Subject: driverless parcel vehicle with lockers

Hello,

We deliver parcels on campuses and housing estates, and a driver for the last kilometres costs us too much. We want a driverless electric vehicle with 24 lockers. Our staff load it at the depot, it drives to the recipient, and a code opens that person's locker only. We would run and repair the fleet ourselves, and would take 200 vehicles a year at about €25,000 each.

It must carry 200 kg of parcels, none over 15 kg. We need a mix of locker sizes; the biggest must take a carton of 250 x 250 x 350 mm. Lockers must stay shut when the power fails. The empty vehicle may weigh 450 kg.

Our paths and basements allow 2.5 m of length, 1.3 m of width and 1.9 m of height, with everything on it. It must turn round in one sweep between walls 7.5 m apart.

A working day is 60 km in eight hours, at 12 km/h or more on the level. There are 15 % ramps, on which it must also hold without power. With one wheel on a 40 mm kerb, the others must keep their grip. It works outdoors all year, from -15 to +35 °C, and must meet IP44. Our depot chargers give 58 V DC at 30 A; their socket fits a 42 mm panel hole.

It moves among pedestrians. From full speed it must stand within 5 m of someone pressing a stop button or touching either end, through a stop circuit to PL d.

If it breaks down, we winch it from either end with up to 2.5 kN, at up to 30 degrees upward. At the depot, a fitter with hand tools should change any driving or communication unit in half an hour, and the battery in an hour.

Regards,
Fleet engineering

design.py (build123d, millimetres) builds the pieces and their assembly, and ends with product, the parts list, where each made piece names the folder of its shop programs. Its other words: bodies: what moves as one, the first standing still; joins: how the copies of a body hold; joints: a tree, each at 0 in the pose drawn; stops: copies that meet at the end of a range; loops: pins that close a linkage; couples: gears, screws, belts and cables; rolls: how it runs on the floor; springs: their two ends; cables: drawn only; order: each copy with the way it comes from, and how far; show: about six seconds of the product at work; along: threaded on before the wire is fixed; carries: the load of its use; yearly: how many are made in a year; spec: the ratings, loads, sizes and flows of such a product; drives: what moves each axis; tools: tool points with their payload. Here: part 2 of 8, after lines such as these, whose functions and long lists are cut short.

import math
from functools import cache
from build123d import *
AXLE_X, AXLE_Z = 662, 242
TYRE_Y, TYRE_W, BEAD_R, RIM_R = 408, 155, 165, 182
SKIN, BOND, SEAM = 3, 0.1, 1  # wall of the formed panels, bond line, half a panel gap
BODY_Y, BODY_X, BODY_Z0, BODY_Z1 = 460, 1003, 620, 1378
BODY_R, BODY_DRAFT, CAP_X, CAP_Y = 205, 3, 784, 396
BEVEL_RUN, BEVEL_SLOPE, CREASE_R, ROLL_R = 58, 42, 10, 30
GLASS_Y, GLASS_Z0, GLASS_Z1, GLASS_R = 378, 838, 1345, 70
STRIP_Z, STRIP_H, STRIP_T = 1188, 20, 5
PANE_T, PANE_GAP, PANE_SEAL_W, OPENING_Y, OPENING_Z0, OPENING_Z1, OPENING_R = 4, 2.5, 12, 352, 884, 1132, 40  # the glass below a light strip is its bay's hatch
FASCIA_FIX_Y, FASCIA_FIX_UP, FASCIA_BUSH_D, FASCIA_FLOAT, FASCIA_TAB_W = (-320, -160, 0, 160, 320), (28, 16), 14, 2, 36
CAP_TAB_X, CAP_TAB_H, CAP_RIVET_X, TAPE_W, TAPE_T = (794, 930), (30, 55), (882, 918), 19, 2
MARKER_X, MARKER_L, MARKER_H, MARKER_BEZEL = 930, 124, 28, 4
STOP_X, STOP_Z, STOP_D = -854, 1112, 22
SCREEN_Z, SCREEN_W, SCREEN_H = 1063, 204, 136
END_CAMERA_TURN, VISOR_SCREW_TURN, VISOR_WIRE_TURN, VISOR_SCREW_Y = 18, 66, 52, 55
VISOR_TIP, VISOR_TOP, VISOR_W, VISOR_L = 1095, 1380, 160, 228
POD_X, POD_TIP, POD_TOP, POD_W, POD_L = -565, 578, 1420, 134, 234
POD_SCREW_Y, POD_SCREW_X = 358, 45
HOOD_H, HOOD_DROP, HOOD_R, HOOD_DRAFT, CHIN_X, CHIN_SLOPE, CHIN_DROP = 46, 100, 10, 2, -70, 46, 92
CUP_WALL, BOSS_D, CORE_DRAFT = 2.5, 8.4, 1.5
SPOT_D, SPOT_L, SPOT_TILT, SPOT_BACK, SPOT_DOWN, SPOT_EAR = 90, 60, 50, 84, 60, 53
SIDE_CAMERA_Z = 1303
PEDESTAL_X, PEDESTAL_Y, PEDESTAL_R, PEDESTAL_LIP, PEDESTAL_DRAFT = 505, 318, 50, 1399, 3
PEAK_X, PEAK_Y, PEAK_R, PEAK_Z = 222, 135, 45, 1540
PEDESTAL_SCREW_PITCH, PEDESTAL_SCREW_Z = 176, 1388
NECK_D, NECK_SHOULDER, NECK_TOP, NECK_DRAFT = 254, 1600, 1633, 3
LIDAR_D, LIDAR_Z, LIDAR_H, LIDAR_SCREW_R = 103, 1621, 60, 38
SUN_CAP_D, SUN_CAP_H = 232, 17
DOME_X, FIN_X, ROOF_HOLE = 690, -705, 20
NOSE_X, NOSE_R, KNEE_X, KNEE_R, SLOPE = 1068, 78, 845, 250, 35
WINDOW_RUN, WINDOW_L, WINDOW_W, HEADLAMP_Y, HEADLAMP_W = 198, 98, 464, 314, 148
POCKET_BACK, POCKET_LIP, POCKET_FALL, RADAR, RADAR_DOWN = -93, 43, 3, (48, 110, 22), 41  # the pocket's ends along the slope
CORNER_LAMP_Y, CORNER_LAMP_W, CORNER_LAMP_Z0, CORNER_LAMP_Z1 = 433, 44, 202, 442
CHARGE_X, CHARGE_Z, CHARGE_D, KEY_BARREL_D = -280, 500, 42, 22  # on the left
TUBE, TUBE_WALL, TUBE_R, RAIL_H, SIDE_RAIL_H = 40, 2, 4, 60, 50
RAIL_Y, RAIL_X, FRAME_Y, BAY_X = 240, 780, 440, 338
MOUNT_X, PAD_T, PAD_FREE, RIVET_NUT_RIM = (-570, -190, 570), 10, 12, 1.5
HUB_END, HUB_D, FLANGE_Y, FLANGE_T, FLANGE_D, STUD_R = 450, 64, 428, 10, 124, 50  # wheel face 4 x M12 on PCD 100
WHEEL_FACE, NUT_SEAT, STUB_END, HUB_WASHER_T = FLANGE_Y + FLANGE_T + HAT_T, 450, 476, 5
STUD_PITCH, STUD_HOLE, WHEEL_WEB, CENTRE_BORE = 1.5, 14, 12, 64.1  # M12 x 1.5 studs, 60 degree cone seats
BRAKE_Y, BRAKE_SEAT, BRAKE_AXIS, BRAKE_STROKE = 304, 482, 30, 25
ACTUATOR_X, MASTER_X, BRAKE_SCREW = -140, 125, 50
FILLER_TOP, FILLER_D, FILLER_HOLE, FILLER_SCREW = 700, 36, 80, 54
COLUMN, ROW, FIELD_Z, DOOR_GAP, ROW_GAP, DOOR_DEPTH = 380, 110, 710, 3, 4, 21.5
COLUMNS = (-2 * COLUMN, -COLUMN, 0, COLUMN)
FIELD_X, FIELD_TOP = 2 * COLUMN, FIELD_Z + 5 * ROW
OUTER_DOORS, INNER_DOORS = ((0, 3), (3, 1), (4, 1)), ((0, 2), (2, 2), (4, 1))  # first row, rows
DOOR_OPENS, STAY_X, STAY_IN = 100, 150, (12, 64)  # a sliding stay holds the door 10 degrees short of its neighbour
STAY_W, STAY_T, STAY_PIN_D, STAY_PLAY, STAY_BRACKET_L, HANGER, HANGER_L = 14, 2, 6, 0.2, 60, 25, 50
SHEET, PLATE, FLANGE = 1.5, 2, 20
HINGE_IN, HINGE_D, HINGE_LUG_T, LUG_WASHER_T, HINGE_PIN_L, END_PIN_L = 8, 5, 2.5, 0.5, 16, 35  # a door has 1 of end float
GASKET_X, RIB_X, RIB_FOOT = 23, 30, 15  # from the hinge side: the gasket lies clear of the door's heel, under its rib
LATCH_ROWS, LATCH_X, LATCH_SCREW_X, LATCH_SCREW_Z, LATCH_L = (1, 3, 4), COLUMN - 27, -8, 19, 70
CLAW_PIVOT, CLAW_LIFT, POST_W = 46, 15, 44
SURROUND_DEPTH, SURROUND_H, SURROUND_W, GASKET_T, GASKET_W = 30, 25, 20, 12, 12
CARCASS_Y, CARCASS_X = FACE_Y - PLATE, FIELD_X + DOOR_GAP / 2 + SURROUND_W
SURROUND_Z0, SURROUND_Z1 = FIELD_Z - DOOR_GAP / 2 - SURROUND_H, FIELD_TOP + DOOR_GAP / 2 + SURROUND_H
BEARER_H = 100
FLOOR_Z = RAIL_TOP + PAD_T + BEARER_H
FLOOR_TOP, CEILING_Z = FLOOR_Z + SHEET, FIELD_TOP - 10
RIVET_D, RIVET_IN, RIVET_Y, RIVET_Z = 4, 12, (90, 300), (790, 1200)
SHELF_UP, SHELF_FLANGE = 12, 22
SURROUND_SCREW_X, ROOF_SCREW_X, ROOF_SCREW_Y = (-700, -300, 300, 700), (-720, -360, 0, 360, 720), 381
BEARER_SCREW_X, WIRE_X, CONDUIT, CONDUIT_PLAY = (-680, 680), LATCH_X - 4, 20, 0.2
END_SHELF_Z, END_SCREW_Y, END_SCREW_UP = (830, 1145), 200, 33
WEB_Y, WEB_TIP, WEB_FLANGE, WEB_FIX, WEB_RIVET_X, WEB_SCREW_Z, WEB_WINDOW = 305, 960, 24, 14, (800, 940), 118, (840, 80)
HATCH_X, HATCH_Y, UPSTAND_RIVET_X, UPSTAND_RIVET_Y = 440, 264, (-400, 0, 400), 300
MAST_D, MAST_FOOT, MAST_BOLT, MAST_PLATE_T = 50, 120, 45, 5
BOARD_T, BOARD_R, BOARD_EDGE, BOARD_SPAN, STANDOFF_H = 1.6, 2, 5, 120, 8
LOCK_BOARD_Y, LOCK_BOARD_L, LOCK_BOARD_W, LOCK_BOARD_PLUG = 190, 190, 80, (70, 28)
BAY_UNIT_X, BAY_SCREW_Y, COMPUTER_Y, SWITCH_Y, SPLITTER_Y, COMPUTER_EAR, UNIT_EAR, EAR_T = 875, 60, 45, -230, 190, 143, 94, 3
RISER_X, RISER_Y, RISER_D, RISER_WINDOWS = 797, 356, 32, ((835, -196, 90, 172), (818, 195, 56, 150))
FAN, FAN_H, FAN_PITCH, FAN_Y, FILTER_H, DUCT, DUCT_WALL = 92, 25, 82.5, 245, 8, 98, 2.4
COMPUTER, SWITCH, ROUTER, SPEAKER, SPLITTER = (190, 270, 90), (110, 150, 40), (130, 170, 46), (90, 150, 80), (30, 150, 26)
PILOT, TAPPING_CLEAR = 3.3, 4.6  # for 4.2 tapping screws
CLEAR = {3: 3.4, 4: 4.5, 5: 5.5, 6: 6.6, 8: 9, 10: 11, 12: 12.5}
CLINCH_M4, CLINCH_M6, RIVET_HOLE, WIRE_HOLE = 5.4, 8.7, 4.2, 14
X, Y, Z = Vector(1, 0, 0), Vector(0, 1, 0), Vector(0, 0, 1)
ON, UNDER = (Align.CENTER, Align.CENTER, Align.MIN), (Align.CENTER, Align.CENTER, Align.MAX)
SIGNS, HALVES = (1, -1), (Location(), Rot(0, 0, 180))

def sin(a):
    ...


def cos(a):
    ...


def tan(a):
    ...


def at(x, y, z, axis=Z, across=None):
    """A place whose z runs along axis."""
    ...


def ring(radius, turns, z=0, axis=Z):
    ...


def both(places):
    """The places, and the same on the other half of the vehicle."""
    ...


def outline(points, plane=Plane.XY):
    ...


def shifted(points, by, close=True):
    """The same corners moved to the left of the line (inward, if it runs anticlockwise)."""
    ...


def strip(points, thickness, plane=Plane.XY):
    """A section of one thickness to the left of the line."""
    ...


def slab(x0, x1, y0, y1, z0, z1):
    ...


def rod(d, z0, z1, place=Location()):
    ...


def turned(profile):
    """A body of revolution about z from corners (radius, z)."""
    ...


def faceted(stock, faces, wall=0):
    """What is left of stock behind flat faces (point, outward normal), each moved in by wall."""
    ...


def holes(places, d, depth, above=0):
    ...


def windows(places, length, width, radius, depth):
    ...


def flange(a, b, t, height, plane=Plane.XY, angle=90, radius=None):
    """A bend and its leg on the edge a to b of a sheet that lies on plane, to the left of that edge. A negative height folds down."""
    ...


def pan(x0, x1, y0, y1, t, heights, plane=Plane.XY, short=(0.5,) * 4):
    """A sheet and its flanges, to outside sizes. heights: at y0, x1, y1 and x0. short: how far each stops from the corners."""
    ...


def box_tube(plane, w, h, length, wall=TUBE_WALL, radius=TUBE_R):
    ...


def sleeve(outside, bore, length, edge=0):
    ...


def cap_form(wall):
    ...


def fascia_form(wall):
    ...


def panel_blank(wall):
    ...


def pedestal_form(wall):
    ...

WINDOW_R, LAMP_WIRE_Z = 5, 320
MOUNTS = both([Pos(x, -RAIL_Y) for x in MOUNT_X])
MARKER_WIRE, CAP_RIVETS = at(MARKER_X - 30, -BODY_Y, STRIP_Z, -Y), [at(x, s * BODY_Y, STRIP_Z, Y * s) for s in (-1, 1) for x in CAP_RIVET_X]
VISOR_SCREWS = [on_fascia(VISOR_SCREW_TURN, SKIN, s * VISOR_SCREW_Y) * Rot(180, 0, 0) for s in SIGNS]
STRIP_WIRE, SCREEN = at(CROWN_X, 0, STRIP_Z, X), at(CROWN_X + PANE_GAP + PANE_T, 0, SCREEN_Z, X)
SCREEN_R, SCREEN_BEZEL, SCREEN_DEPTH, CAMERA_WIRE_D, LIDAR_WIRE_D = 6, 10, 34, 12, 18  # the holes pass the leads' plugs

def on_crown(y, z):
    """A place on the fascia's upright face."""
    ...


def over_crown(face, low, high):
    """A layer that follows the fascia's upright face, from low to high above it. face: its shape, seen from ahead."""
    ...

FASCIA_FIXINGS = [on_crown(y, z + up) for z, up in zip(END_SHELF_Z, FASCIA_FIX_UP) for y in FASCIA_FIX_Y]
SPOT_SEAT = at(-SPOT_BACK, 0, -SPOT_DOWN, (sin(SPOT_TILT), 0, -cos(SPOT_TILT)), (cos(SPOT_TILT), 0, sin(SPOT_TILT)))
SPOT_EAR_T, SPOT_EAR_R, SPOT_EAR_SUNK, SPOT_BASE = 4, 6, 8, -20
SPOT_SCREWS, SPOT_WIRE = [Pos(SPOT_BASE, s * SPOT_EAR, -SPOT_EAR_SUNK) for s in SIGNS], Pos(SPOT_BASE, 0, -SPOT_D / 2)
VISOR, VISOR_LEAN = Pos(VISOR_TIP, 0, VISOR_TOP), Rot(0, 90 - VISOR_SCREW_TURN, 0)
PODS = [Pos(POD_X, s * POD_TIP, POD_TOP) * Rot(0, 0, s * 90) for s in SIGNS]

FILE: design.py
def hood_form(width, length, wall, rear_lean=HOOD_DRAFT):
    """The body that a lidar's hood is cut from; its origin is the top of its tip."""
    faces = [((0, 0, -HOOD_H / 2), (cos(HOOD_DRAFT), 0, sin(HOOD_DRAFT))), ((-length, 0, 0), (-cos(rear_lean), 0, sin(rear_lean))),
             *(((0, s * width / 2, -HOOD_H / 2), (0, s * cos(HOOD_DRAFT), sin(HOOD_DRAFT))) for s in SIGNS)]
    with BuildPart() as part:
        add(faceted(slab(-2 * length, 20, -width, width, -HOOD_DROP - 10, -wall), faces, wall))
        fillet([e for e in part.edges() if e.center().Z > -HOOD_DROP], HOOD_R - wall)
    return part.part


def under_hood(wall):
    """The room below the chin, which is flat at the tip and then slopes down to the body."""
    side = [(CHIN_X - 150 / tan(CHIN_SLOPE), -HOOD_H - 150), (CHIN_X, -HOOD_H, 8), (100, -HOOD_H)]
    return Solid.extrude(outline(shifted(side, wall, close=False) + [(100, -HOOD_H - 150)], Plane.XZ.offset(150)), Y * 300)


def hood(form, saddle, screws, boss_l):
    """A moulded shell, open below. saddle: the body that it is screwed to."""
    with BuildPart() as room:
        add(form(SKIN))
        add([p * Solid.make_cone(BOSS_D / 2 + 60 * tan(0.5), BOSS_D / 2, 60, Plane.XY.offset(-60)) for p in screws], mode=Mode.SUBTRACT)  # screw bosses
    with BuildPart() as part:
        add(form(0))
        add([room.part, under_hood(0), saddle], mode=Mode.SUBTRACT)
        holes(screws, PILOT, boss_l)
    return part.part


def lidar_cup(wall):
    """The cradle that takes the back half of a blind-spot lidar, and its two ears."""
    height, r, floor = 70, SPOT_D / 2 + 0.5 + wall, SPOT_EAR_SUNK + SPOT_EAR_T + wall
    foot, lean = r * tan(45 - CORE_DRAFT / 2), tan(CORE_DRAFT)
    mouth, ear = foot + (height + r) * lean, SPOT_EAR_R + 0.5 + wall + (height + floor) * lean
    trough = Solid.extrude(outline([(-mouth, height), (-foot, -r, r), (foot, -r, r), (mouth, height)], Plane.YZ.offset(-SPOT_L)), X * 2 * SPOT_L)
    with BuildPart() as part:
        add(faceted(trough, [((s * (SPOT_L / 2 + 0.5), 0, -SPOT_D / 2), (s, 0, -lean)) for s in SIGNS], -wall))
        with BuildSketch(Plane((SPOT_BASE, 0, height))):
            SlotOverall(2 * (SPOT_EAR + ear), 2 * ear, rotation=90)
        extrude(amount=-height - floor, taper=CORE_DRAFT)
    return part.part


def chin(form):
    """Closes a hood from below and carries its lidar; its origin is the lidar's seat."""
    seat, end = SPOT_SEAT.inverse(), (CHIN_X - (CHIN_DROP - HOOD_H) / tan(CHIN_SLOPE), 0, -CHIN_DROP)
    with BuildPart() as part:
        add(seat * faceted(under_hood(SKIN), [(end, (-cos(CHIN_SLOPE), 0, -sin(CHIN_SLOPE)))]))
        add(seat * form(SKIN), mode=Mode.INTERSECT)
        add(lidar_cup(CUP_WALL))
        with Locations(*(p * Pos(0, 0, -SPOT_EAR_T - CUP_WALL) for p in SPOT_SCREWS)):  # screw bosses
            Cone(BOSS_D / 2 - 0.2, BOSS_D / 2, 8, align=(Align.CENTER, Align.CENTER, Align.MAX))
        with Locations((0, 0, -SPOT_D / 2 - CUP_WALL)):  # stub of the sprue
            Cone(1.8, 2, 8, align=(Align.CENTER, Align.CENTER, Align.MAX))
        add([seat * under_hood(0), lidar_cup(0)], mode=Mode.SUBTRACT)
        holes(SPOT_SCREWS, PILOT, 16)
        holes([SPOT_WIRE], LIDAR_WIRE_D, 2 * CUP_WALL, CUP_WALL)
    return part.part


def visor_form(wall):
    return hood_form(VISOR_W, VISOR_L, wall, rear_lean=27)


def pod_form(wall):
    return hood_form(POD_W, POD_L, wall)


@cache
def make_visor():
    """Its z runs along its screws, as it leaves the mould."""
    with BuildPart() as part:
        add(VISOR_LEAN.inverse() * hood(visor_form, VISOR.inverse() * fascia_form(-BOND), [VISOR.inverse() * p for p in VISOR_SCREWS], 22))
    return part.part


@cache
def make_visor_chin():
    return chin(visor_form)


@cache
def make_pod_chin():
    return chin(pod_form)


POD_SCREWS = [at(POD_SCREW_Y - POD_TIP, s * POD_SCREW_X, BODY_Z1 - PLATE - POD_TOP, -Z) for s in SIGNS]
EAVE_Y = BODY_Y - BEVEL_RUN * tan(BEVEL_SLOPE)


@cache
def make_pod():
    roof = [(300, 1250), (BODY_Y + 1, 1250), (BODY_Y + 1, BODY_Z1 - BEVEL_RUN), (EAVE_Y + 1, BODY_Z1, ROLL_R), (300, BODY_Z1)]
    saddle = Solid.extrude(outline([(y - POD_TIP, z - POD_TOP, *r) for y, z, *r in roof], Plane.XZ.offset(POD_W)), Y * 2 * POD_W)
    return hood(pod_form, saddle, POD_SCREWS, POD_TOP - BODY_Z1 - SKIN)


def rail_foot(z, way):
    """The leg of a body rail that passes the surround and takes its screws."""
    inner = CARCASS_Y - SHEET
    return [(-BODY_Y + 1, z + way * 2), (-BODY_Y + 1, z + way * 4), (PLATE - inner, z + way * 4), (PLATE - inner, z - way * 22), (-inner, z - way * 22), (-inner, z + way * 2)]


SURROUND_SCREW_Z = (SURROUND_Z0 + SURROUND_H / 2, SURROUND_Z1 - SURROUND_H / 2)
SURROUND_SCREWS = [[at(x, PLATE + SHEET - CARCASS_Y, z, Y) for x in SURROUND_SCREW_X] for z in SURROUND_SCREW_Z]
ROOF_SCREWS = both([Pos(x, -ROOF_SCREW_Y, BODY_Z1) for x in ROOF_SCREW_X])
ROOF_Y = CAP_Y - 4


@cache
def make_cant_rail():
    with BuildPart() as part:
        with BuildSketch(Plane.YZ):
            add(strip([(-BODY_Y, SURROUND_Z1 + 2), (-BODY_Y, BODY_Z1 - BEVEL_RUN, CREASE_R), (-EAVE_Y, BODY_Z1, ROLL_R), (-ROOF_Y - SEAM, BODY_Z1)], -PLATE))
            add(outline(rail_foot(SURROUND_Z1, 1)[::-1]))
            with Locations((-ROOF_Y - 3, BODY_Z1 - 2 * PLATE)):
                Rectangle(24, PLATE, align=Align.MIN)  # ledge for the roof
                Rectangle(2, PLATE + 1, align=Align.MIN)
        extrude(amount=CARCASS_X, both=True)
        holes(SURROUND_SCREWS[1], TAPPING_CLEAR, PLATE)
        holes(ROOF_SCREWS[:len(ROOF_SCREW_X)], PILOT, 5)
        holes([at(0, -BODY_Y, SIDE_CAMERA_Z, -Y)], CAMERA_WIRE_D, 3)
    return part.part


@cache
def make_waist_rail():
    with BuildPart() as part:
        with BuildSketch(Plane.YZ):
            add(strip([(-BODY_Y, SURROUND_Z0 - 1.5), (-BODY_Y, BODY_Z0 + BEVEL_RUN, CREASE_R), (-EAVE_Y, BODY_Z0, ROLL_R), (-ROOF_SCREW_Y, BODY_Z0)], PLATE))
            add(outline(rail_foot(SURROUND_Z0 + 0.5, -1)))
        extrude(amount=CARCASS_X, both=True)
        holes(SURROUND_SCREWS[0], TAPPING_CLEAR, PLATE)
    return part.part


POD_WIRES = [Pos(POD_X, s * POD_SCREW_Y, BODY_Z1) for s in SIGNS]
UPSTAND_RIVETS = both([Pos(x, -UPSTAND_RIVET_Y, BODY_Z1 + PLATE) for x in UPSTAND_RIVET_X])


@cache
def make_roof():
    with BuildPart() as part:
        with BuildSketch(Plane.XY.offset(BODY_Z1 - PLATE)):
            Rectangle(2 * CARCASS_X, 2 * ROOF_Y)
            RectangleRounded(2 * HATCH_X, 2 * HATCH_Y, 30, mode=Mode.SUBTRACT)  # under the pedestal
        extrude(amount=PLATE)
        holes(ROOF_SCREWS + [pod * p for pod in PODS for p in POD_SCREWS], TAPPING_CLEAR, PLATE)
        holes(UPSTAND_RIVETS, RIVET_HOLE, 2 * PLATE)
        holes(POD_WIRES + [Pos(x, 0, BODY_Z1) for x in (DOME_X, FIN_X)], ROOF_HOLE, PLATE)
    return part.part


@cache
def make_roof_seal():
    """Foam between the roof's end and the fascia, squeezed by a third"""
    with BuildPart() as part:
        add(slab(CAP_X - 4, CAP_X, -ROOF_Y, ROOF_Y, BODY_Z1 - 8, BODY_Z1))
    return part.part


@cache
def make_hatch_kerb():
    """Keeps the rain that runs under the pedestal out of the hatch"""
    with BuildPart() as part:
        with BuildSketch(Plane.XY.offset(BODY_Z1)):
            RectangleRounded(2 * HATCH_X + 28, 2 * HATCH_Y + 28, 44)
            RectangleRounded(2 * HATCH_X + 4, 2 * HATCH_Y + 4, 32, mode=Mode.SUBTRACT)
        extrude(amount=10)
    return part.part


LIP_NORMAL = Vector(0, -cos(PEDESTAL_DRAFT), sin(PEDESTAL_DRAFT))
PEDESTAL_SCREWS = [at((k - 2.5) * PEDESTAL_SCREW_PITCH, -PEDESTAL_Y - (PEDESTAL_LIP - PEDESTAL_SCREW_Z) * tan(PEDESTAL_DRAFT), PEDESTAL_SCREW_Z, LIP_NORMAL) for k in range(6)]
MAST_HOLE = 130


@cache
def make_pedestal():
    with BuildPart() as part:
        add(pedestal_form(0))
        split(bisect_by=Plane.XY.offset(BODY_Z1 + 0.5))
        add(pedestal_form(SKIN), mode=Mode.SUBTRACT)
        holes(both(PEDESTAL_SCREWS), TAPPING_CLEAR, 4, 1)
        holes([Pos(0, 0, PEAK_Z)], MAST_HOLE, SKIN)
    return part.part


@cache
def make_upstand():
    """Angle inside the pedestal's lip"""
    heel, height = PEDESTAL_Y + (PEDESTAL_LIP - BODY_Z1) * tan(PEDESTAL_DRAFT) - SKIN / cos(PEDESTAL_DRAFT), 16
    with BuildPart() as part:
        extrude(strip([(height * tan(PEDESTAL_DRAFT) - heel, BODY_Z1 + height), (-heel, BODY_Z1), (12 - UPSTAND_RIVET_Y, BODY_Z1)], PLATE, Plane.YZ),
                amount=2.5 * PEDESTAL_SCREW_PITCH + 12, both=True)
        holes(UPSTAND_RIVETS[:len(UPSTAND_RIVET_X)], RIVET_HOLE, 2 * PLATE)
        holes(PEDESTAL_SCREWS, PILOT, 7)
    return part.part


def neck_form(wall):
    r, shoulder, top = NECK_D / 2, NECK_SHOULDER - PEAK_Z, NECK_TOP - PEAK_Z
    side = [(r + (shoulder / 2 + 20) * tan(NECK_DRAFT), -20), (r - shoulder / 2 * tan(NECK_DRAFT), shoulder, 8), (LIDAR_D / 2 + 12, top, 8), (0, top)]
    with BuildPart() as part:
        revolve(outline([(0, -20), *shifted(side, wall, close=False)], Plane.XZ), Axis.Z)
    return part.part


@cache
def make_neck():
    with BuildPart() as part:
        add(neck_form(0))
        split(bisect_by=Plane.XY)
        add(neck_form(SKIN), mode=Mode.SUBTRACT)
        holes([Pos(0, 0, NECK_TOP - PEAK_Z)], LIDAR_D + 2, SKIN)
    return part.part


SUN_CAP_SCREWS = ring(LIDAR_SCREW_R, (90, 210, 330), SKIN)


def sun_cap_form(wall):
    r = SUN_CAP_D / 2
    side = [(r + tan(5), -1), (r - 6 * tan(5), 6, 3.5), (r - 45, SUN_CAP_H - 2, 80), (20, SUN_CAP_H), (0, SUN_CAP_H)]
    with BuildPart() as part:
        revolve(outline([(0, -1), *shifted(side, wall, close=False)], Plane.XZ), Axis.Z)
    return part.part


@cache
def make_sun_cap():
    """A shallow dome that stands on the lidar on three screw wells."""
    wells = [p * Pos(0, 0, -SKIN) for p in SUN_CAP_SCREWS]
    with BuildPart() as room:
        add(sun_cap_form(SKIN))
        with Locations(*wells):
            Cone(6.6, 7, SUN_CAP_H, align=ON, mode=Mode.SUBTRACT)
    with BuildPart() as part:
        add(sun_cap_form(0))
        split(bisect_by=Plane.XY)
        add(room.part, mode=Mode.SUBTRACT)
        with Locations(*SUN_CAP_SCREWS):
            Cone(4.3, 4.7, SUN_CAP_H, align=ON, mode=Mode.SUBTRACT)
        holes(SUN_CAP_SCREWS, CLEAR[4], SKIN)
    return part.part


# ======================================================================== Lamps and sensors on the outside (bought)
@cache
def marker(side):
    """A lens that stands proud of its bezel; both follow the cap round its crease."""
    def layer(inset, height):
        with BuildPart() as skin:
            with BuildSketch(Plane.XZ.offset(400)):
                with Locations((MARKER_X, STRIP_Z)):
                    RectangleRounded(MARKER_L - 2 * inset, MARKER_H - 2 * inset, 12 - inset)
            extrude(amount=80)
            add(cap_form(-height), mode=Mode.INTERSECT)
        return skin.part

    with BuildPart() as part:
        add([layer(0, 2), layer(MARKER_BEZEL, 4)])
        add(cap_form(-BOND), mode=Mode.SUBTRACT)
        holes(CAP_RIVETS[:2], 9, 0, 2.6)  # over the heads of the cap's rivets
        if side > 0:
            mirror(about=Plane.XZ, mode=Mode.REPLACE)
    return part.part


def make_right_marker():
    return marker(-1)


def make_left_marker():
    return marker(1)


@cache
def make_light_strip():
    with BuildPart() as part:
        add(fascia_form(-2 * BOND - PLATE - STRIP_T))
        add(slab(900, 1100, -GLASS_Y, GLASS_Y, STRIP_Z - STRIP_H / 2, STRIP_Z + STRIP_H / 2), mode=Mode.INTERSECT)
        add(fascia_form(-2 * BOND - PLATE), mode=Mode.SUBTRACT)
    return part.part


@cache
def corner_lamp(side):
    top = CORNER_LAMP_Z1
    with BuildPart() as part:
        extrude(outline([(1060, CORNER_LAMP_Z0), (NOSE_X + 15, CORNER_LAMP_Z0, 5), (NOSE_X + 15, top, 10), (1060, top + 6)],
                        Plane.XZ.offset(-side * CORNER_LAMP_Y)), amount=CORNER_LAMP_W / 2, both=True)
        add(panel_blank(-BOND), mode=Mode.SUBTRACT)
        add(slab(NOSE_X + 13, NOSE_X + 20, -500, 500, top - 52, top - 49), mode=Mode.SUBTRACT)  # between indicator and lamp
    return part.part


def make_right_corner_lamp():
    return corner_lamp(-1)


def make_left_corner_lamp():
    return corner_lamp(1)


@cache
def make_headlamp():
    with BuildPart() as part:
        with BuildSketch(Plane.XY.offset(SKIN)):
            RectangleRounded(WINDOW_L - 2, HEADLAMP_W - 2, WINDOW_R - 1)
        extrude(amount=-28)
        add(slab(-WINDOW_L / 2 - 12, WINDOW_L / 2 + 3, -HEADLAMP_W / 2 - 3, HEADLAMP_W / 2 + 3, -SKIN, 0))
        with Locations((-20, 0, SKIN - 10)):
            Sphere(15)
    return part.part


@cache
def make_radar():
    with BuildPart() as part:
        Box(*RADAR, align=ON)
        fillet(part.edges().filter_by(Axis.Z) + part.edges().group_by(Axis.Z)[-1], 6)
    return part.part


@cache
def make_spot_lidar():
    """Its window is the sunk band."""
    r, end = SPOT_D / 2, SPOT_L / 2
    with BuildPart() as part:
        revolve(outline([(-end, 0), (-end, r), (16 - end, r), (17 - end, r - 2), (end - 9, r - 2), (end - 8, r), (end, r, 4), (end, 0)], Plane.XZ), Axis.X)
        with BuildSketch(Plane((SPOT_BASE, 0, -SPOT_EAR_SUNK))):
            SlotOverall(2 * (SPOT_EAR + SPOT_EAR_R), 2 * SPOT_EAR_R - 1, rotation=90)
        extrude(amount=-SPOT_EAR_T)
        holes(SPOT_SCREWS, TAPPING_CLEAR, SPOT_EAR_T)
    return part.part


LIDAR_SCREWS = ring(LIDAR_SCREW_R, (90, 210, 330), -MAST_PLATE_T, -Z)


@cache
def make_roof_lidar():
    r = LIDAR_D / 2
    with BuildPart() as part:
        revolve(outline([(0, 0), (r, 0), (r, 18), (r - 2, 19), (r - 2, LIDAR_H - 9), (r, LIDAR_H - 8), (r, LIDAR_H), (0, LIDAR_H)], Plane.XZ), Axis.Z)
        holes(LIDAR_SCREWS, 4, MAST_PLATE_T + 9)
        holes([Pos(0, 0, LIDAR_H) * p for p in SUN_CAP_SCREWS], 4, 14)
    return part.part


@cache
def make_dome_antenna():
    with BuildPart() as part:
        revolve(outline([(0, 0), (85, 0), (85, 12, 8), (50, 24, 90), (0, 25)], Plane.XZ), Axis.Z)
    return part.part


@cache
def make_fin_antenna():
    with BuildPart() as part:
        for z, x, length, width in ((0, 0, 72, 30), (12, 6, 62, 25), (30, 26, 36, 11), (55, 42, 14, 4)):
            with BuildSketch(Plane.XY.offset(z)):
                with Locations((x, 0)):
                    Ellipse(length, width)
        loft()
    return part.part


@cache
def make_side_camera():
    with BuildPart() as part:
        add([slab(-37, 113, -16, 16, 0, 1.5), slab(-10, 86, -13, 13, 0, 4)])
        add([rod(18, 0, 2.2, Pos(x, 0)) for x in (-24, 100)])  # caps at the ends of its base plate
        extrude(outline([(26, 4), (80, 4), (72, 22, 3), (42, 22, 3)], Plane.XZ), amount=11, both=True)
        holes([Pos(57, 0, 22), Pos(8, 0, 4)], 12, 2.5)
    return part.part


@cache
def make_end_camera():
    """Its housing is a wedge, so that the lenses look level."""
    front = Pos(0, 0, 14) * Rot(0, END_CAMERA_TURN, 0)
    with BuildPart() as part:
        with BuildSketch():
            RectangleRounded(32, 72, 6)
        extrude(amount=24)
        split(bisect_by=Plane(front), keep=Keep.BOTTOM)
        holes([front * Pos(0, s * 20) for s in SIGNS], 16, 2)
        add(rod(2 * (BODY_R + BOND + PLATE), -40, 40, at(0, 0, -BODY_R, Y)), mode=Mode.SUBTRACT)
    return part.part


@cache
def make_touch_screen():
    """Its bezel lies on the glass."""
    with BuildPart() as part:
        add(SCREEN.inverse() * over_crown(Pos(0, SCREEN_Z) * outline([(x * SCREEN_W / 2, y * SCREEN_H / 2, SCREEN_R) for x, y in ((1, -1), (1, 1), (-1, 1), (-1, -1))]),
                                          PANE_GAP + PANE_T, PANE_GAP + PANE_T + 3))
        with BuildSketch(Plane.XY.offset(-SCREEN_DEPTH)):
            RectangleRounded(SCREEN_W - 2 * SCREEN_BEZEL, SCREEN_H - 2 * SCREEN_BEZEL, SCREEN_R)
        extrude(amount=SCREEN_DEPTH + 1)
        windows([Pos(0, 0, 3)], SCREEN_W - 2 * SCREEN_BEZEL, SCREEN_H - 2 * SCREEN_BEZEL, 2, 1.5)
    return part.part


@cache
def make_stop_button():
    with BuildPart() as part:
        with BuildSketch():
            RectangleRounded(46, 46, 6)
        extrude(amount=4)
        revolve(outline([(0, -42), (STOP_D / 2 - 1, -42), (STOP_D / 2 - 1, -14), (STOP_D / 2, -14), (STOP_D / 2, 14), (16, 14), (16, 24, 6), (0, 25)], Plane.XZ), Axis.Z)
    return part.part


@cache
def make_charge_socket():
    """With a sprung flap"""
    with BuildPart() as part:
        revolve(outline([(0, -44), (16, -44), (16, -16), (CHARGE_D / 2, -16), (CHARGE_D / 2, 0), (30, 0), (30, 4), (27, 4), (27, 10, 3), (0, 10)], Plane.XZ), Axis.Z)
        add(rod(8, -12, 12, at(0, 28, 7, X)))
    return part.part


# ======================================================================== Wheels (bought); z is the distance from the vehicle's middle
STUDS = ring(STUD_R, (45, 135, 225, 315))
RIM_HALF = 64


@cache
def make_wheel():
    y, face = TYRE_Y, TYRE_Y + TYRE_W / 2
    barrel = [(RIM_R, y - RIM_HALF - 6), (BEAD_R, y - RIM_HALF), (BEAD_R, y - 40), (154, y - 30), (154, y + 30), (BEAD_R, y + 40), (BEAD_R, y + RIM_HALF), (RIM_R, y + RIM_HALF + 6),
              (RIM_R, face - 2, 2), (172, face - 2, 3), (167, face - 9), (159, face - 11, 3), (149, y + 32), (149, y - 32), (160, y - 42), (160, y - RIM_HALF - 4), (RIM_R, y - RIM_HALF - 11)]
    dish = [(CENTRE_BORE / 2, WHEEL_FACE), (72, WHEEL_FACE), (84, WHEEL_FACE + 14), (159, WHEEL_FACE + 10), (159, face - 14), (72, face - 4, 40), (62, face - 2, 10), (38, face - 10), (31, face - 10),
            (29, face + 2, 5), (0, face + 4), (0, STUB_END + 4), (26, STUB_END + 4), (26, HUB_END + 6), (CENTRE_BORE / 2, HUB_END + 4)]
    with BuildPart() as part:
        revolve(outline(dish, Plane.XZ), Axis.Z)
        with BuildSketch(Plane.XY.offset(WHEEL_FACE)):
            with PolarLocations(0, 5, 36):
                add(outline([(58, 0, 20), (150, -90), (190, 0), (150, 90)]))
            with PolarLocations(112, 5):
                SlotOverall(72, 14)
        extrude(amount=60, mode=Mode.SUBTRACT)
        revolve(outline(barrel, Plane.XZ), Axis.Z)
        web = WHEEL_FACE + WHEEL_WEB
        seat = turned([(0, WHEEL_FACE), (STUD_HOLE / 2, WHEEL_FACE), (STUD_HOLE / 2, NUT_SEAT), (STUD_HOLE / 2 + (web - NUT_SEAT) * tan(30), web), (14, web), (14, web + 50), (0, web + 50)])
        add([p * seat for p in STUDS], mode=Mode.SUBTRACT)
    return part.part


@cache
def make_tyre():
    half = TYRE_W / 2
    side = [(BEAD_R, RIM_HALF - 14), (BEAD_R, RIM_HALF), (RIM_R + 1, RIM_HALF + 6), (RIM_R + 3, half - 2), (206, half + 1, 90), (AXLE_Z, half - 8, 20)]
    grooves = [p for z in (34, 0, -34) for p in ((AXLE_Z, z + 3), (AXLE_Z - 5, z + 2), (AXLE_Z - 5, z - 2), (AXLE_Z, z - 3))]
    inside = [(AXLE_Z - 12, half - 15, 16), (200, half - 8, 20), (RIM_R - 2, RIM_HALF - 6)]

    def across(points):
        return [(r, -z, *rest) for r, z, *rest in points[::-1]]

    with BuildPart() as part:
        revolve(outline(side + grooves + across(side) + across(inside) + inside, Plane.XZ.shift_origin((0, 0, TYRE_Y))), Axis.Z)
        add([Rot(0, 0, 3.75 + 7.5 * k) * slab(AXLE_Z - 7, AXLE_Z + 1, -1.5, 1.5, TYRE_Y + 44, TYRE_Y + half) for k in range(48)], mode=Mode.SUBTRACT)
    return part.part


# ======================================================================== Lockers: the right side; the left is the same, turned half round
LAYOUTS = (OUTER_DOORS, INNER_DOORS, INNER_DOORS, OUTER_DOORS)
DOORS = [(x, FIELD_Z + first * ROW, rows) for x, layout in zip(COLUMNS, LAYOUTS) for first, rows in layout]
LATCH_Z = [FIELD_Z + (row + 0.5) * ROW for row in LATCH_ROWS]
SHELVES = [(x, z) for x, z, rows in DOORS if z > FIELD_Z]
HINGE_X, HINGE_Y = DOOR_GAP / 2 + HINGE_IN, HINGE_IN - BODY_Y
LATCH_SCREWS = [at(LATCH_SCREW_X, -SHEET - PLATE, s * LATCH_SCREW_Z, -Y) for s in SIGNS]
LATCH_Y = SHEET - CARCASS_Y
STRIKER_W, STRIKER_TIP, STRIKER_WINDOW = 16, 26, (9, 21)
STAY_SEAT, STAY_BUSH_L = SHELF_UP - SHEET - HANGER, STAY_T + 2 * STAY_PLAY + 1  # from the gap above a door; with its flange
STAY_SPACER_T = CEILING_Z - FIELD_TOP - STAY_SEAT
HANGER_RIVETS = [Pos(0, s * (HANGER_L / 2 - 8), SHELF_UP) for s in SIGNS]
NOTCH_DEPTH, NOTCH_H, NOTCH_REACH = 12, 16, 16  # in the conduit, for a latch's lead


@cache
def door(rows):
    """A folded pan; its origin is on the face, at the lower corner of its place on the hinge side."""
    gap, top = DOOR_GAP / 2, rows * ROW - ROW_GAP / 2
    with BuildPart() as part:
        add(pan(gap, COLUMN - gap, ROW_GAP / 2, top, SHEET, (-DOOR_DEPTH,) * 4, Plane.XZ.offset(-SHEET), (0.2,) * 4))
        holes([Pos(HINGE_X, HINGE_IN, top)], HINGE_D + 0.2, top)
    return part.part


def make_small_door():
    return door(1)


def make_medium_door():
    return door(2)


def make_large_door():
    return door(3)


@cache
def door_rib(rows):
    """Closes the seal on the hinge side, and lifts off it as the door opens. Its ends are sealed before painting"""
    end = ROW_GAP / 2 + 2 * SHEET
    with BuildPart() as part:
        with BuildSketch(Plane.XY.offset(end)):
            add(strip([(RIB_X - RIB_FOOT, SHEET), (RIB_X, SHEET), (RIB_X, DOOR_DEPTH)], SHEET))
        extrude(amount=rows * ROW - 2 * end)
    return part.part


def make_small_door_rib():
    return door_rib(1)


def make_medium_door_rib():
    return door_rib(2)


def make_large_door_rib():
    return door_rib(3)


@cache
def make_striker_rail():
    """Stiffens the door and ends in the tongue that the latch holds"""
    skin, seat = SHEET, BODY_Y + LATCH_Y
    a, b, lie = RIB_X + 2, LATCH_X + STRIKER_W / 2, Plane.XY.offset(-PLATE / 2)
    with BuildPart() as part:
        extrude(outline([(a, skin + 2 * PLATE), (b, skin + 2 * PLATE), (b, seat + STRIKER_TIP, 2), (b - STRIKER_W, seat + STRIKER_TIP, 2),
                         (b - STRIKER_W, 20, 4), (a, 20, 4)], lie), amount=PLATE, dir=Z)
        add(flange((a, skin + 2 * PLATE), (b, skin + 2 * PLATE), PLATE, -24, lie))
        windows([Pos(LATCH_X, seat + sum(STRIKER_WINDOW) / 2)], 9, STRIKER_WINDOW[1] - STRIKER_WINDOW[0], 1, PLATE)
    return part.part


def striker_slots(places):
    windows([p * at(1.5, 0, 0, Y) for p in places], STRIKER_W + 6, 7, 1, 4)


@cache
def make_latch_case():
    """12 V rotary latch with gear motor, door switch and ejector inside"""
    with BuildPart() as part:
        add(slab(-15, 15, 0, LATCH_L, -27, 27))
        chamfer(part.edges().filter_by(Axis.Y), 2)
        add([slab(-9.5, 12.5, 0, STRIKER_TIP + 4, -3, 3), slab(-2.1, 2.1, 4, CLAW_PIVOT + 9, -9, 24)], mode=Mode.SUBTRACT)
        add(rod(4, -3, 3, at(0, CLAW_PIVOT, 0, X)))
        add(slab(-15, -12.5, LATCH_L, LATCH_L + NOTCH_DEPTH - 0.5, 0.5 - NOTCH_H / 2, NOTCH_H / 2 - 0.5))  # guard beside its lead; it shuts the conduit's notch
        holes(LATCH_SCREWS, 4, 14)
    return part.part


@cache
def make_latch_claw():
    heel, toe = STRIKER_WINDOW[1] - 0.2 - CLAW_PIVOT, STRIKER_WINDOW[0] + 2 - CLAW_PIVOT
    with BuildPart() as part:
        extrude(outline([(6, -6, 4), (6, 11, 4), (toe, 11, 2), (toe, 4), (heel - 2, -2.8), (heel, -2.8), (heel, 4), (-12, 4), (-6, -6, 3)], Plane.YZ), amount=2, both=True)
        holes([at(2, 0, 0, X)], 4.1, 4)
    return part.part


HINGE_LUGS = [Pos(x + HINGE_X, HINGE_Y, z + (ROW_GAP - HINGE_LUG_T) / 2 - LUG_WASHER_T) for x, z in SHELVES]
LUG_BACK, LUG_TENON, HINGE_WASHER_T = SURROUND_DEPTH - HINGE_IN, 12, (DOOR_GAP + ROW_GAP) / 2
LUG_MIDDLE = GASKET_X / 2 - HINGE_X


@cache
def make_hinge_lug():
    """Stands out of the face frame between two doors and takes the pin that they share"""
    r, a, b = HINGE_IN - SHEET, LUG_MIDDLE - LUG_TENON / 2, LUG_MIDDLE + LUG_TENON / 2
    left, right = 0.5 - HINGE_X, GASKET_X - 0.5 - HINGE_X
    with BuildPart() as part:
        with BuildSketch():
            add(outline([(-r, -r, r - 0.5), (r, -r, r - 0.5), (right, LUG_BACK - 8), (right, LUG_BACK), (b, LUG_BACK), (b, LUG_BACK + PLATE),
                         (a, LUG_BACK + PLATE), (a, LUG_BACK), (left, LUG_BACK), (left, LUG_BACK - 8)]))
            Circle(HINGE_D / 2, mode=Mode.SUBTRACT)
        extrude(amount=HINGE_LUG_T / 2, both=True)
    return part.part


@cache
def make_hinge_pin():
    """Its grooved middle is driven into the lug, so that it only comes out with a punch"""
    with BuildPart() as part:
        Cylinder(HINGE_D / 2, HINGE_PIN_L)
        chamfer(part.edges().filter_by(GeomType.CIRCLE), 0.6)
    return part.part


@cache
def make_end_pin():
    with BuildPart() as part:
        Cylinder(HINGE_D / 2, END_PIN_L, align=UNDER)
        chamfer(part.edges().filter_by(GeomType.CIRCLE), 0.6)
    return part.part


@cache
def make_hinge_washer():
    return sleeve(10, HINGE_D + 0.2, HINGE_WASHER_T)


@cache
def make_lug_washer():
    return sleeve(10, HINGE_D + 0.2, LUG_WASHER_T)


STAY_SHUT = STAY_IN[1] - STAY_IN[0]
STAY_OPEN = (Vector(STAY_X - HINGE_X, STAY_IN[1] - HINGE_IN) - Vector(STAY_X - HINGE_X, STAY_IN[0] - HINGE_IN).rotate(Axis.Z, -DOOR_OPENS)).length


@cache
def make_door_stay():
    """A flat link that turns on the door and slides in under the locker's lid; the end of its slot stops the door"""
    hole, first, last = STAY_PIN_D + STAY_PLAY, STAY_SHUT - 5, round(STAY_OPEN - STAY_PLAY / 2, 1)
    with BuildPart() as part:
        with BuildSketch(Plane.XY.offset(STAY_SEAT - STAY_PLAY)):
            for start, end, width, mode in ((0, last + 3, STAY_W, Mode.ADD), (first, last, hole, Mode.SUBTRACT)):
                with Locations((0, (start + end) / 2)):
                    SlotCenterToCenter(end - start, width, rotation=90, mode=mode)
            Circle(hole / 2, mode=Mode.SUBTRACT)
        extrude(amount=-STAY_T)
    return part.part


@cache
def make_stay_bush():
    """Its rivet clamps it and leaves the stay free"""
    with BuildPart() as part:
        Cylinder(STAY_PIN_D / 2, STAY_BUSH_L, align=UNDER)
        Cylinder(STAY_PIN_D, 1, align=UNDER)
        Hole(RIVET_HOLE / 2)
    return part.part


@cache
def make_stay_bracket():
    """A length of the ribs' angle, inside the door"""
    skin, edge = SHEET - STAY_IN[0], DOOR_DEPTH - STAY_IN[0]
    with BuildPart() as part:
        extrude(strip([(edge, STAY_SEAT + SHEET), (skin, STAY_SEAT + SHEET), (skin, STAY_SEAT + SHEET - RIB_FOOT)], SHEET, Plane.YZ), amount=STAY_BRACKET_L / 2, both=True)
        holes([Pos(0, 0, STAY_SEAT + SHEET)], RIVET_HOLE, SHEET)
    return part.part


@cache
def make_stay_hanger():
    """Brings a stay's guide down from a shelf to below the face frame's rail"""
    with BuildPart() as part:
        add(Pos(0, 0, STAY_SEAT + HANGER / 2) * box_tube(Plane.ZX, HANGER, HANGER, HANGER_L, SHEET, 2))
        holes([*HANGER_RIVETS, at(0, 0, STAY_SEAT, -Z)], RIVET_HOLE, 2 * SHEET)
    return part.part


@cache
def make_stay_spacer():
    """Does the same under the ceiling"""
    return sleeve(20, RIVET_HOLE, STAY_SPACER_T)


@cache
def gasket(layout):
    """Soft foam; each door's rim and rib sink 3.5 into it all round."""
    middle, width = (GASKET_X + COLUMN - 0.5) / 2, COLUMN - 0.5 - GASKET_X
    with BuildPart() as part:
        with BuildSketch(Plane.XZ):
            with Locations((middle, 2.5 * ROW)):
                Rectangle(width, 5 * ROW - 1)
            for first, rows in layout:
                with Locations((middle, (first + rows / 2) * ROW)):
                    RectangleRounded(width - 2 * GASKET_W, rows * ROW - 2 * GASKET_W, 4, mode=Mode.SUBTRACT)
        extrude(amount=GASKET_T)
    return part.part


def make_outer_gasket():
    return gasket(OUTER_DOORS)


def make_inner_gasket():
    return gasket(INNER_DOORS)


LATCHES = [Pos(x + LATCH_X, LATCH_Y, z) for x in COLUMNS for z in LATCH_Z]


@cache
def make_face_frame():
    border = GASKET_W + 1
    with BuildPart() as part:
        with BuildSketch(Plane.XZ.offset(CARCASS_Y)):
            with Locations((0, (SURROUND_Z0 + SURROUND_Z1) / 2)):
                Rectangle(2 * CARCASS_X - 8, SURROUND_Z1 - SURROUND_Z0 - 8)
            for x, z, rows in DOORS:
                with Locations((x + (GASKET_X + border + COLUMN - POST_W) / 2, z + rows * ROW / 2)):
                    RectangleRounded(COLUMN - POST_W - GASKET_X - border, rows * ROW - 2 * border, 5, mode=Mode.SUBTRACT)
        extrude(amount=PLATE)
        striker_slots(LATCHES)
        windows([lug * at(LUG_MIDDLE, LUG_BACK, 0, Y) for lug in HINGE_LUGS], LUG_TENON + 1, HINGE_LUG_T + 0.3, 0.4, 4)
        holes([latch * p for latch in LATCHES for p in LATCH_SCREWS], CLEAR[4], PLATE)
        holes(SURROUND_SCREWS[0] + SURROUND_SCREWS[1], TAPPING_CLEAR, 6)
    return part.part


SURROUND_Y, SURROUND_R = SURROUND_DEPTH / 2 - BODY_Y, 2.5


@cache
def surround_bar():
    with BuildPart() as part:
        add(box_tube(Plane.YZ, SURROUND_DEPTH, SURROUND_H, 2 * CARCASS_X, radius=SURROUND_R))
        holes([Pos(x + HINGE_X, HINGE_Y - SURROUND_Y, SURROUND_H / 2) for x in COLUMNS], HINGE_D, SURROUND_H)
        holes([at(x, SURROUND_DEPTH / 2, 0, Y) for x in SURROUND_SCREW_X], PILOT, 4)
    return part.part

def make_surround_head():
    return surround_bar()


def make_surround_foot():
    return surround_bar()


@cache
def make_surround_post():
    return box_tube(Plane.XY, SURROUND_W, SURROUND_DEPTH, SURROUND_Z1 - SURROUND_Z0 - 2 * SURROUND_H, radius=SURROUND_R)


# The carcass
HALF = SHEET / 2
DIVIDER_X = COLUMNS[1:]
WALL_RIVETS = [(x - RIVET_IN, -y) for x in DIVIDER_X for y in RIVET_Y] + [(FIELD_X + RIVET_IN, s * y) for s in SIGNS for y in RIVET_Y]
FLOOR_RIVETS = both([Pos(x, y, FLOOR_TOP + SHEET) for x, y in WALL_RIVETS])
CEILING_RIVETS = both([Pos(x, y, CEILING_Z + SHEET) for x, y in WALL_RIVETS])
SPINE_RIVETS = both([at(x - RIVET_IN, -HALF - SHEET, z, -Y) for x in DIVIDER_X for z in RIVET_Z])
SPINE_END_RIVETS = [at(FIELD_X + HALF, -RIVET_IN, z, X) for z in RIVET_Z]
SHELF_LEVELS = sorted({z for x, z in SHELVES})
BEARER_SCREWS = both([Pos(x, -RAIL_Y, FLOOR_TOP) for x in BEARER_SCREW_X])
END_SCREWS = [at(FIELD_X - HALF, s * END_SCREW_Y, z + END_SCREW_UP, -X) for z in END_SHELF_Z for s in SIGNS]
WEB_H = END_SHELF_Z[1] - END_SHELF_Z[0] - PLATE
WEBS = [Pos(0, s * WEB_Y, END_SHELF_Z[1] - WEB_H / 2) * Rot(90 - 90 * s, 0, 0) for s in SIGNS]
WEB_FIXINGS = [at(FIELD_X - HALF, WEB_FIX, s * WEB_SCREW_Z, -X) for s in SIGNS]
WEB_SCREWS = [web * p for web in WEBS for p in WEB_FIXINGS]
WEB_RIVETS = [Pos(x, s * (WEB_Y + WEB_FIX), PLATE) for s in SIGNS for x in WEB_RIVET_X]
FILLER = Pos(MASTER_X, BRAKE_Y, FLOOR_TOP)
FILLER_SCREWS = [Pos(s * FILLER_SCREW, 0, SHEET) for s in SIGNS]
MAST_BOLTS = [Pos(a * MAST_BOLT, b * MAST_BOLT) for a in SIGNS for b in SIGNS]
LOCK_BOARD = Pos(0, -LOCK_BOARD_Y, CEILING_Z + STANDOFF_H)


def board_holes(length, width):
    columns = SIGNS if length <= BOARD_SPAN else (-1, 0, 1)
    return [Pos(a * (length / 2 - BOARD_EDGE), b * (width / 2 - BOARD_EDGE)) for a in columns for b in SIGNS]


WIRE_WAY, STAY_ANCHOR = Pos(WIRE_X, LATCH_Y + LATCH_L + CONDUIT / 2), Pos(STAY_X, STAY_IN[1] - BODY_Y)
COLUMN_TOPS = both([Pos(x, 0, CEILING_Z + SHEET) for x in COLUMNS])
CONDUIT_Z = (FLOOR_TOP, CEILING_Z - CONDUIT_PLAY)


@cache
def make_conduit():
    """Shut in between floor and ceiling, against the backs of a column's latches; it keeps their leads and release cords out of every locker's reach"""
    with BuildPart() as part:
        add(Pos(0, 0, sum(CONDUIT_Z) / 2) * box_tube(Plane.XY, CONDUIT, CONDUIT, CONDUIT_Z[1] - CONDUIT_Z[0], SHEET, 2))
        windows([at(-CONDUIT / 2, -CONDUIT / 2, z, -Y) for z in LATCH_Z], 2 * NOTCH_REACH, NOTCH_H, 4, NOTCH_DEPTH)  # open toward the side from which a latch slides in with its lead
    return part.part


def latch_seats(x):
    seats = [Pos(x + LATCH_X - COLUMN, LATCH_Y, z) for z in LATCH_Z]
    striker_slots(seats)
    holes([seat * p for seat in seats for p in LATCH_SCREWS], CLEAR[4], 5)


@cache
def make_divider():
    with BuildPart() as part:
        add(pan(-CARCASS_Y, -HALF, FLOOR_TOP, CEILING_Z, SHEET, (-FLANGE, -FLANGE, -FLANGE, -POST_W), Plane.YZ.offset(-HALF)))
        latch_seats(0)
        holes([Pos(-RIVET_IN, -y, z) for y in RIVET_Y for z in (FLOOR_TOP + SHEET, CEILING_Z)] + [at(-RIVET_IN, -HALF, z, Y) for z in RIVET_Z], RIVET_HOLE, SHEET)
        holes([at(HALF, -y, z, X) for y in RIVET_Y for z in SHELF_LEVELS], RIVET_HOLE, SHEET)
    return part.part


@cache
def make_bulkhead():
    with BuildPart() as part:
        add(pan(-CARCASS_Y, CARCASS_Y, FLOOR_TOP, CEILING_Z, SHEET, (FLANGE, FLANGE - 2, FLANGE, -POST_W), Plane.YZ.offset(FIELD_X - HALF)))
        latch_seats(FIELD_X)
        holes([Pos(FIELD_X + RIVET_IN, s * y, z) for s in SIGNS for y in RIVET_Y for z in (FLOOR_TOP + SHEET, CEILING_Z)], RIVET_HOLE, SHEET)
        holes([at(FIELD_X + HALF, s * y, z, X) for s in SIGNS for y in RIVET_Y for z in SHELF_LEVELS[1:]] + SPINE_END_RIVETS, RIVET_HOLE, SHEET)
        holes(END_SCREWS + WEB_SCREWS, CLEAR[6], SHEET)
    return part.part


@cache
def make_centre_wall():
    with BuildPart() as part:
        add(pan(HALF - FIELD_X, FIELD_X - HALF, FLOOR_TOP + 0.5, CEILING_Z - 0.5, SHEET, (0, FLANGE, 0, -FLANGE), Plane.XZ.offset(-HALF)))
        holes(SPINE_RIVETS + both(SPINE_END_RIVETS), RIVET_HOLE, 2 * SHEET)
    return part.part


@cache
def make_shelf():
    """Its origin is on the column's line, at the gap between two doors."""
    lie, front, back = Plane.XY.offset(SHELF_UP - SHEET), SHEET + 0.5 - CARCASS_Y, -HALF - SHEET - 0.5
    a, b = HALF + 2 * SHEET, COLUMN - HALF - 2 * SHEET
    with BuildPart() as part:
        add(pan(a, b, front, back, SHEET, (-SHELF_FLANGE, 0, 0, 0), lie))
        add([flange((b, front + 4), (b, back - FLANGE), SHEET, -SHELF_FLANGE, lie), flange((a, back - FLANGE), (a, front + 4), SHEET, -SHELF_FLANGE, lie)])
        holes([at(COLUMN, -y, 0, X) for y in RIVET_Y], RIVET_HOLE, COLUMN)
        windows([Pos(0, 0, SHELF_UP) * WIRE_WAY], CONDUIT + 2 * CONDUIT_PLAY, CONDUIT + 2 * CONDUIT_PLAY, 1, 4)
        holes([STAY_ANCHOR * p for p in HANGER_RIVETS], RIVET_HOLE, SHEET)
    return part.part


@cache
def make_floor():
    with BuildPart() as part:
        add(pan(-CARCASS_X, CARCASS_X, -CARCASS_Y, CARCASS_Y, SHEET, (-32, 0, -32, 0), Plane.XY.offset(FLOOR_Z)))
        holes(FLOOR_RIVETS, RIVET_HOLE, 2 * SHEET)
        holes(both(SURROUND_SCREWS[0]) + BEARER_SCREWS, TAPPING_CLEAR, 4)
        holes([Pos(0, 0, FLOOR_TOP) * p for p in MOUNTS], CLEAR[10], SHEET)
        holes([FILLER], FILLER_HOLE, SHEET)
        holes([FILLER * p for p in FILLER_SCREWS], CLINCH_M6, 2 * SHEET)
    return part.part


@cache
def make_filler_cover():
    """In the floor of a locker, over the brake fluid's cap."""
    with BuildPart() as part:
        with BuildSketch():
            SlotOverall(2 * FILLER_SCREW + 24, FILLER_HOLE + 12)
        extrude(amount=SHEET)
        holes(FILLER_SCREWS, CLEAR[6], SHEET)
    return part.part


@cache
def make_ceiling():
    with BuildPart() as part:
        add(pan(-CARCASS_X, CARCASS_X, -CARCASS_Y, CARCASS_Y, SHEET, (34, 0, 34, 0), Plane.XY.offset(CEILING_Z)))
        holes(CEILING_RIVETS, RIVET_HOLE, 2 * SHEET)
        holes(both(SURROUND_SCREWS[1]), TAPPING_CLEAR, 4)
        holes([Pos(0, 0, CEILING_Z + SHEET) * p for p in MAST_BOLTS], CLINCH_M6, SHEET)
        holes(both([LOCK_BOARD * p for p in board_holes(LOCK_BOARD_L, LOCK_BOARD_W)]), 4.2, STANDOFF_H)
        holes([p * WIRE_WAY for p in COLUMN_TOPS], WIRE_HOLE, SHEET)
        holes([p * STAY_ANCHOR for p in COLUMN_TOPS], RIVET_HOLE, SHEET)
    return part.part


CRUSH_D, BEARER_WALL = 18, 2.5


@cache
def make_bearer():
    with BuildPart() as part:
        add(box_tube(Plane.YZ, TUBE, BEARER_H, 2 * FIELD_X - 100, BEARER_WALL))
        holes([Pos(x, 0, BEARER_H / 2) for x in MOUNT_X], CLEAR[10], BEARER_H)
        holes([Pos(x, 0, BEARER_H / 2) for x in MOUNT_X], CRUSH_D + 0.5, 5)
        holes([Pos(x, 0, BEARER_H / 2) for x in BEARER_SCREW_X], PILOT, 5)
    return part.part


@cache
def make_crush_tube():
    return sleeve(CRUSH_D, 12, BEARER_H - BEARER_WALL)


@cache
def make_body_pad():
    """Squeezed down to its sleeve, which takes the bolt's pull."""
    return sleeve(TUBE, 20, PAD_FREE)


@cache
def make_pad_sleeve():
    return sleeve(CRUSH_D, 12, PAD_T - RIVET_NUT_RIM)


def ear_screws(reach):
    return [Pos(0, s * reach, EAR_T) for s in SIGNS]


BAY_FLOOR = END_SHELF_Z[0] + PLATE
COMPUTER_SEAT, FAN_SEAT = Pos(BAY_UNIT_X, COMPUTER_Y, BAY_FLOOR), Pos(BAY_UNIT_X, FAN_Y, BAY_FLOOR)
SWITCH_SEAT, SPLITTER_SEAT = Pos(BAY_UNIT_X, SWITCH_Y, BAY_FLOOR) * Rot(0, 0, 90), at(BAY_UNIT_X, SPLITTER_Y, END_SHELF_Z[1], -Z)
BAY_SEATS = {"Computer": (0, COMPUTER_SEAT, COMPUTER_EAR), "Network switch": (0, SWITCH_SEAT, UNIT_EAR), "Front splitter": (0, SPLITTER_SEAT, UNIT_EAR),  # end, seat, reach of its ears
             "Speaker": (1, COMPUTER_SEAT, UNIT_EAR), "Router": (1, SWITCH_SEAT, UNIT_EAR), "Rear splitter": (1, SPLITTER_SEAT, UNIT_EAR)}
FAN_HOLES = [Pos(a * FAN_PITCH / 2, b * FAN_PITCH / 2) for a in SIGNS for b in SIGNS]
DUCT_RIVETS = [FAN_SEAT * Pos(s * (DUCT / 2 + 9), 0) for s in SIGNS]
SHROUD_SCREWS = [Pos(a * (COMPUTER[0] / 2 - 6), b * (COMPUTER[1] / 2 - 25), COMPUTER[2] + SHEET) for a in SIGNS for b in SIGNS]


def end_shelf(level):
    """A shelf of an end bay, with its tabs for the bulkhead, the fascia and the caps."""
    bend, up, lie = 2 * PLATE, FASCIA_FIX_UP[level], Plane.XY.offset(END_SHELF_Z[level])
    back, side, post = FIELD_X + HALF + bend, BODY_Y - SKIN - TAPE_T - bend, CARCASS_X + 2
    fascia_tabs = [[tuple((on_crown(y, 0) * Pos(s * FASCIA_TAB_W / 2, 0, -SKIN - bend)).position)[:2] for s in (-1, 1)] for y in FASCIA_FIX_Y]
    cap_tab, back_tab = [(x, side) for x in CAP_TAB_X[::-1]], [(back, END_SCREW_Y + s * 40) for s in SIGNS]
    half = [(995, CAP_Y - 2), (989, 410), (945, side), (post, side), (post, CARCASS_Y - 4), (back, CARCASS_Y - 4)]
    with BuildPart() as part:
        extrude(outline([(x, -y) for x, y in half[::-1]] + [corner for tab in fascia_tabs for corner in tab] + half, lie), amount=PLATE, dir=Z)
        add([flange(a, b, PLATE, up + 12, lie) for a, b in fascia_tabs])
        for (a, b), height in ((cap_tab, CAP_TAB_H[level]), (back_tab, END_SCREW_UP + 14)):
            add([flange(a, b, PLATE, height, lie), flange((b[0], -b[1]), (a[0], -a[1]), PLATE, height, lie)])
        holes(END_SCREWS, CLINCH_M6, SHEET + PLATE)
        holes(FASCIA_FIXINGS, 10.5, SKIN + PLATE + 1)
        holes([lie.location * p for p in WEB_RIVETS], RIVET_HOLE, PLATE)
        holes([seat * p for end, seat, reach in BAY_SEATS.values() for p in ear_screws(reach)], CLINCH_M6, EAR_T + PLATE)
    return part.part


@cache
def make_end_shelf():
    """The bay's floor; sealant closes the gap round its edge, so that air only passes through the duct"""
    with BuildPart() as part:
        add(end_shelf(0))
        holes([FAN_SEAT], FAN - 4, PLATE)
        holes([FAN_SEAT * p for p in FAN_HOLES], CLINCH_M4, PLATE)
        holes(DUCT_RIVETS, RIVET_HOLE, PLATE)
        holes([Pos(RISER_X, RISER_Y, BAY_FLOOR)], RISER_D, PLATE)
    return part.part


@cache
def make_top_shelf():
    """Its windows pass the leads and the cooling air to the room above the lockers"""
    with BuildPart() as part:
        add(end_shelf(1))
        for x, y, length, width in RISER_WINDOWS:
            windows([Pos(x, y, END_SHELF_Z[1])], length, width, 10, 4)
        holes(CAP_RIVETS, RIVET_HOLE, SKIN + TAPE_T + PLATE)
        holes([MARKER_WIRE], WIRE_HOLE, 2 * BODY_Y)
    return part.part
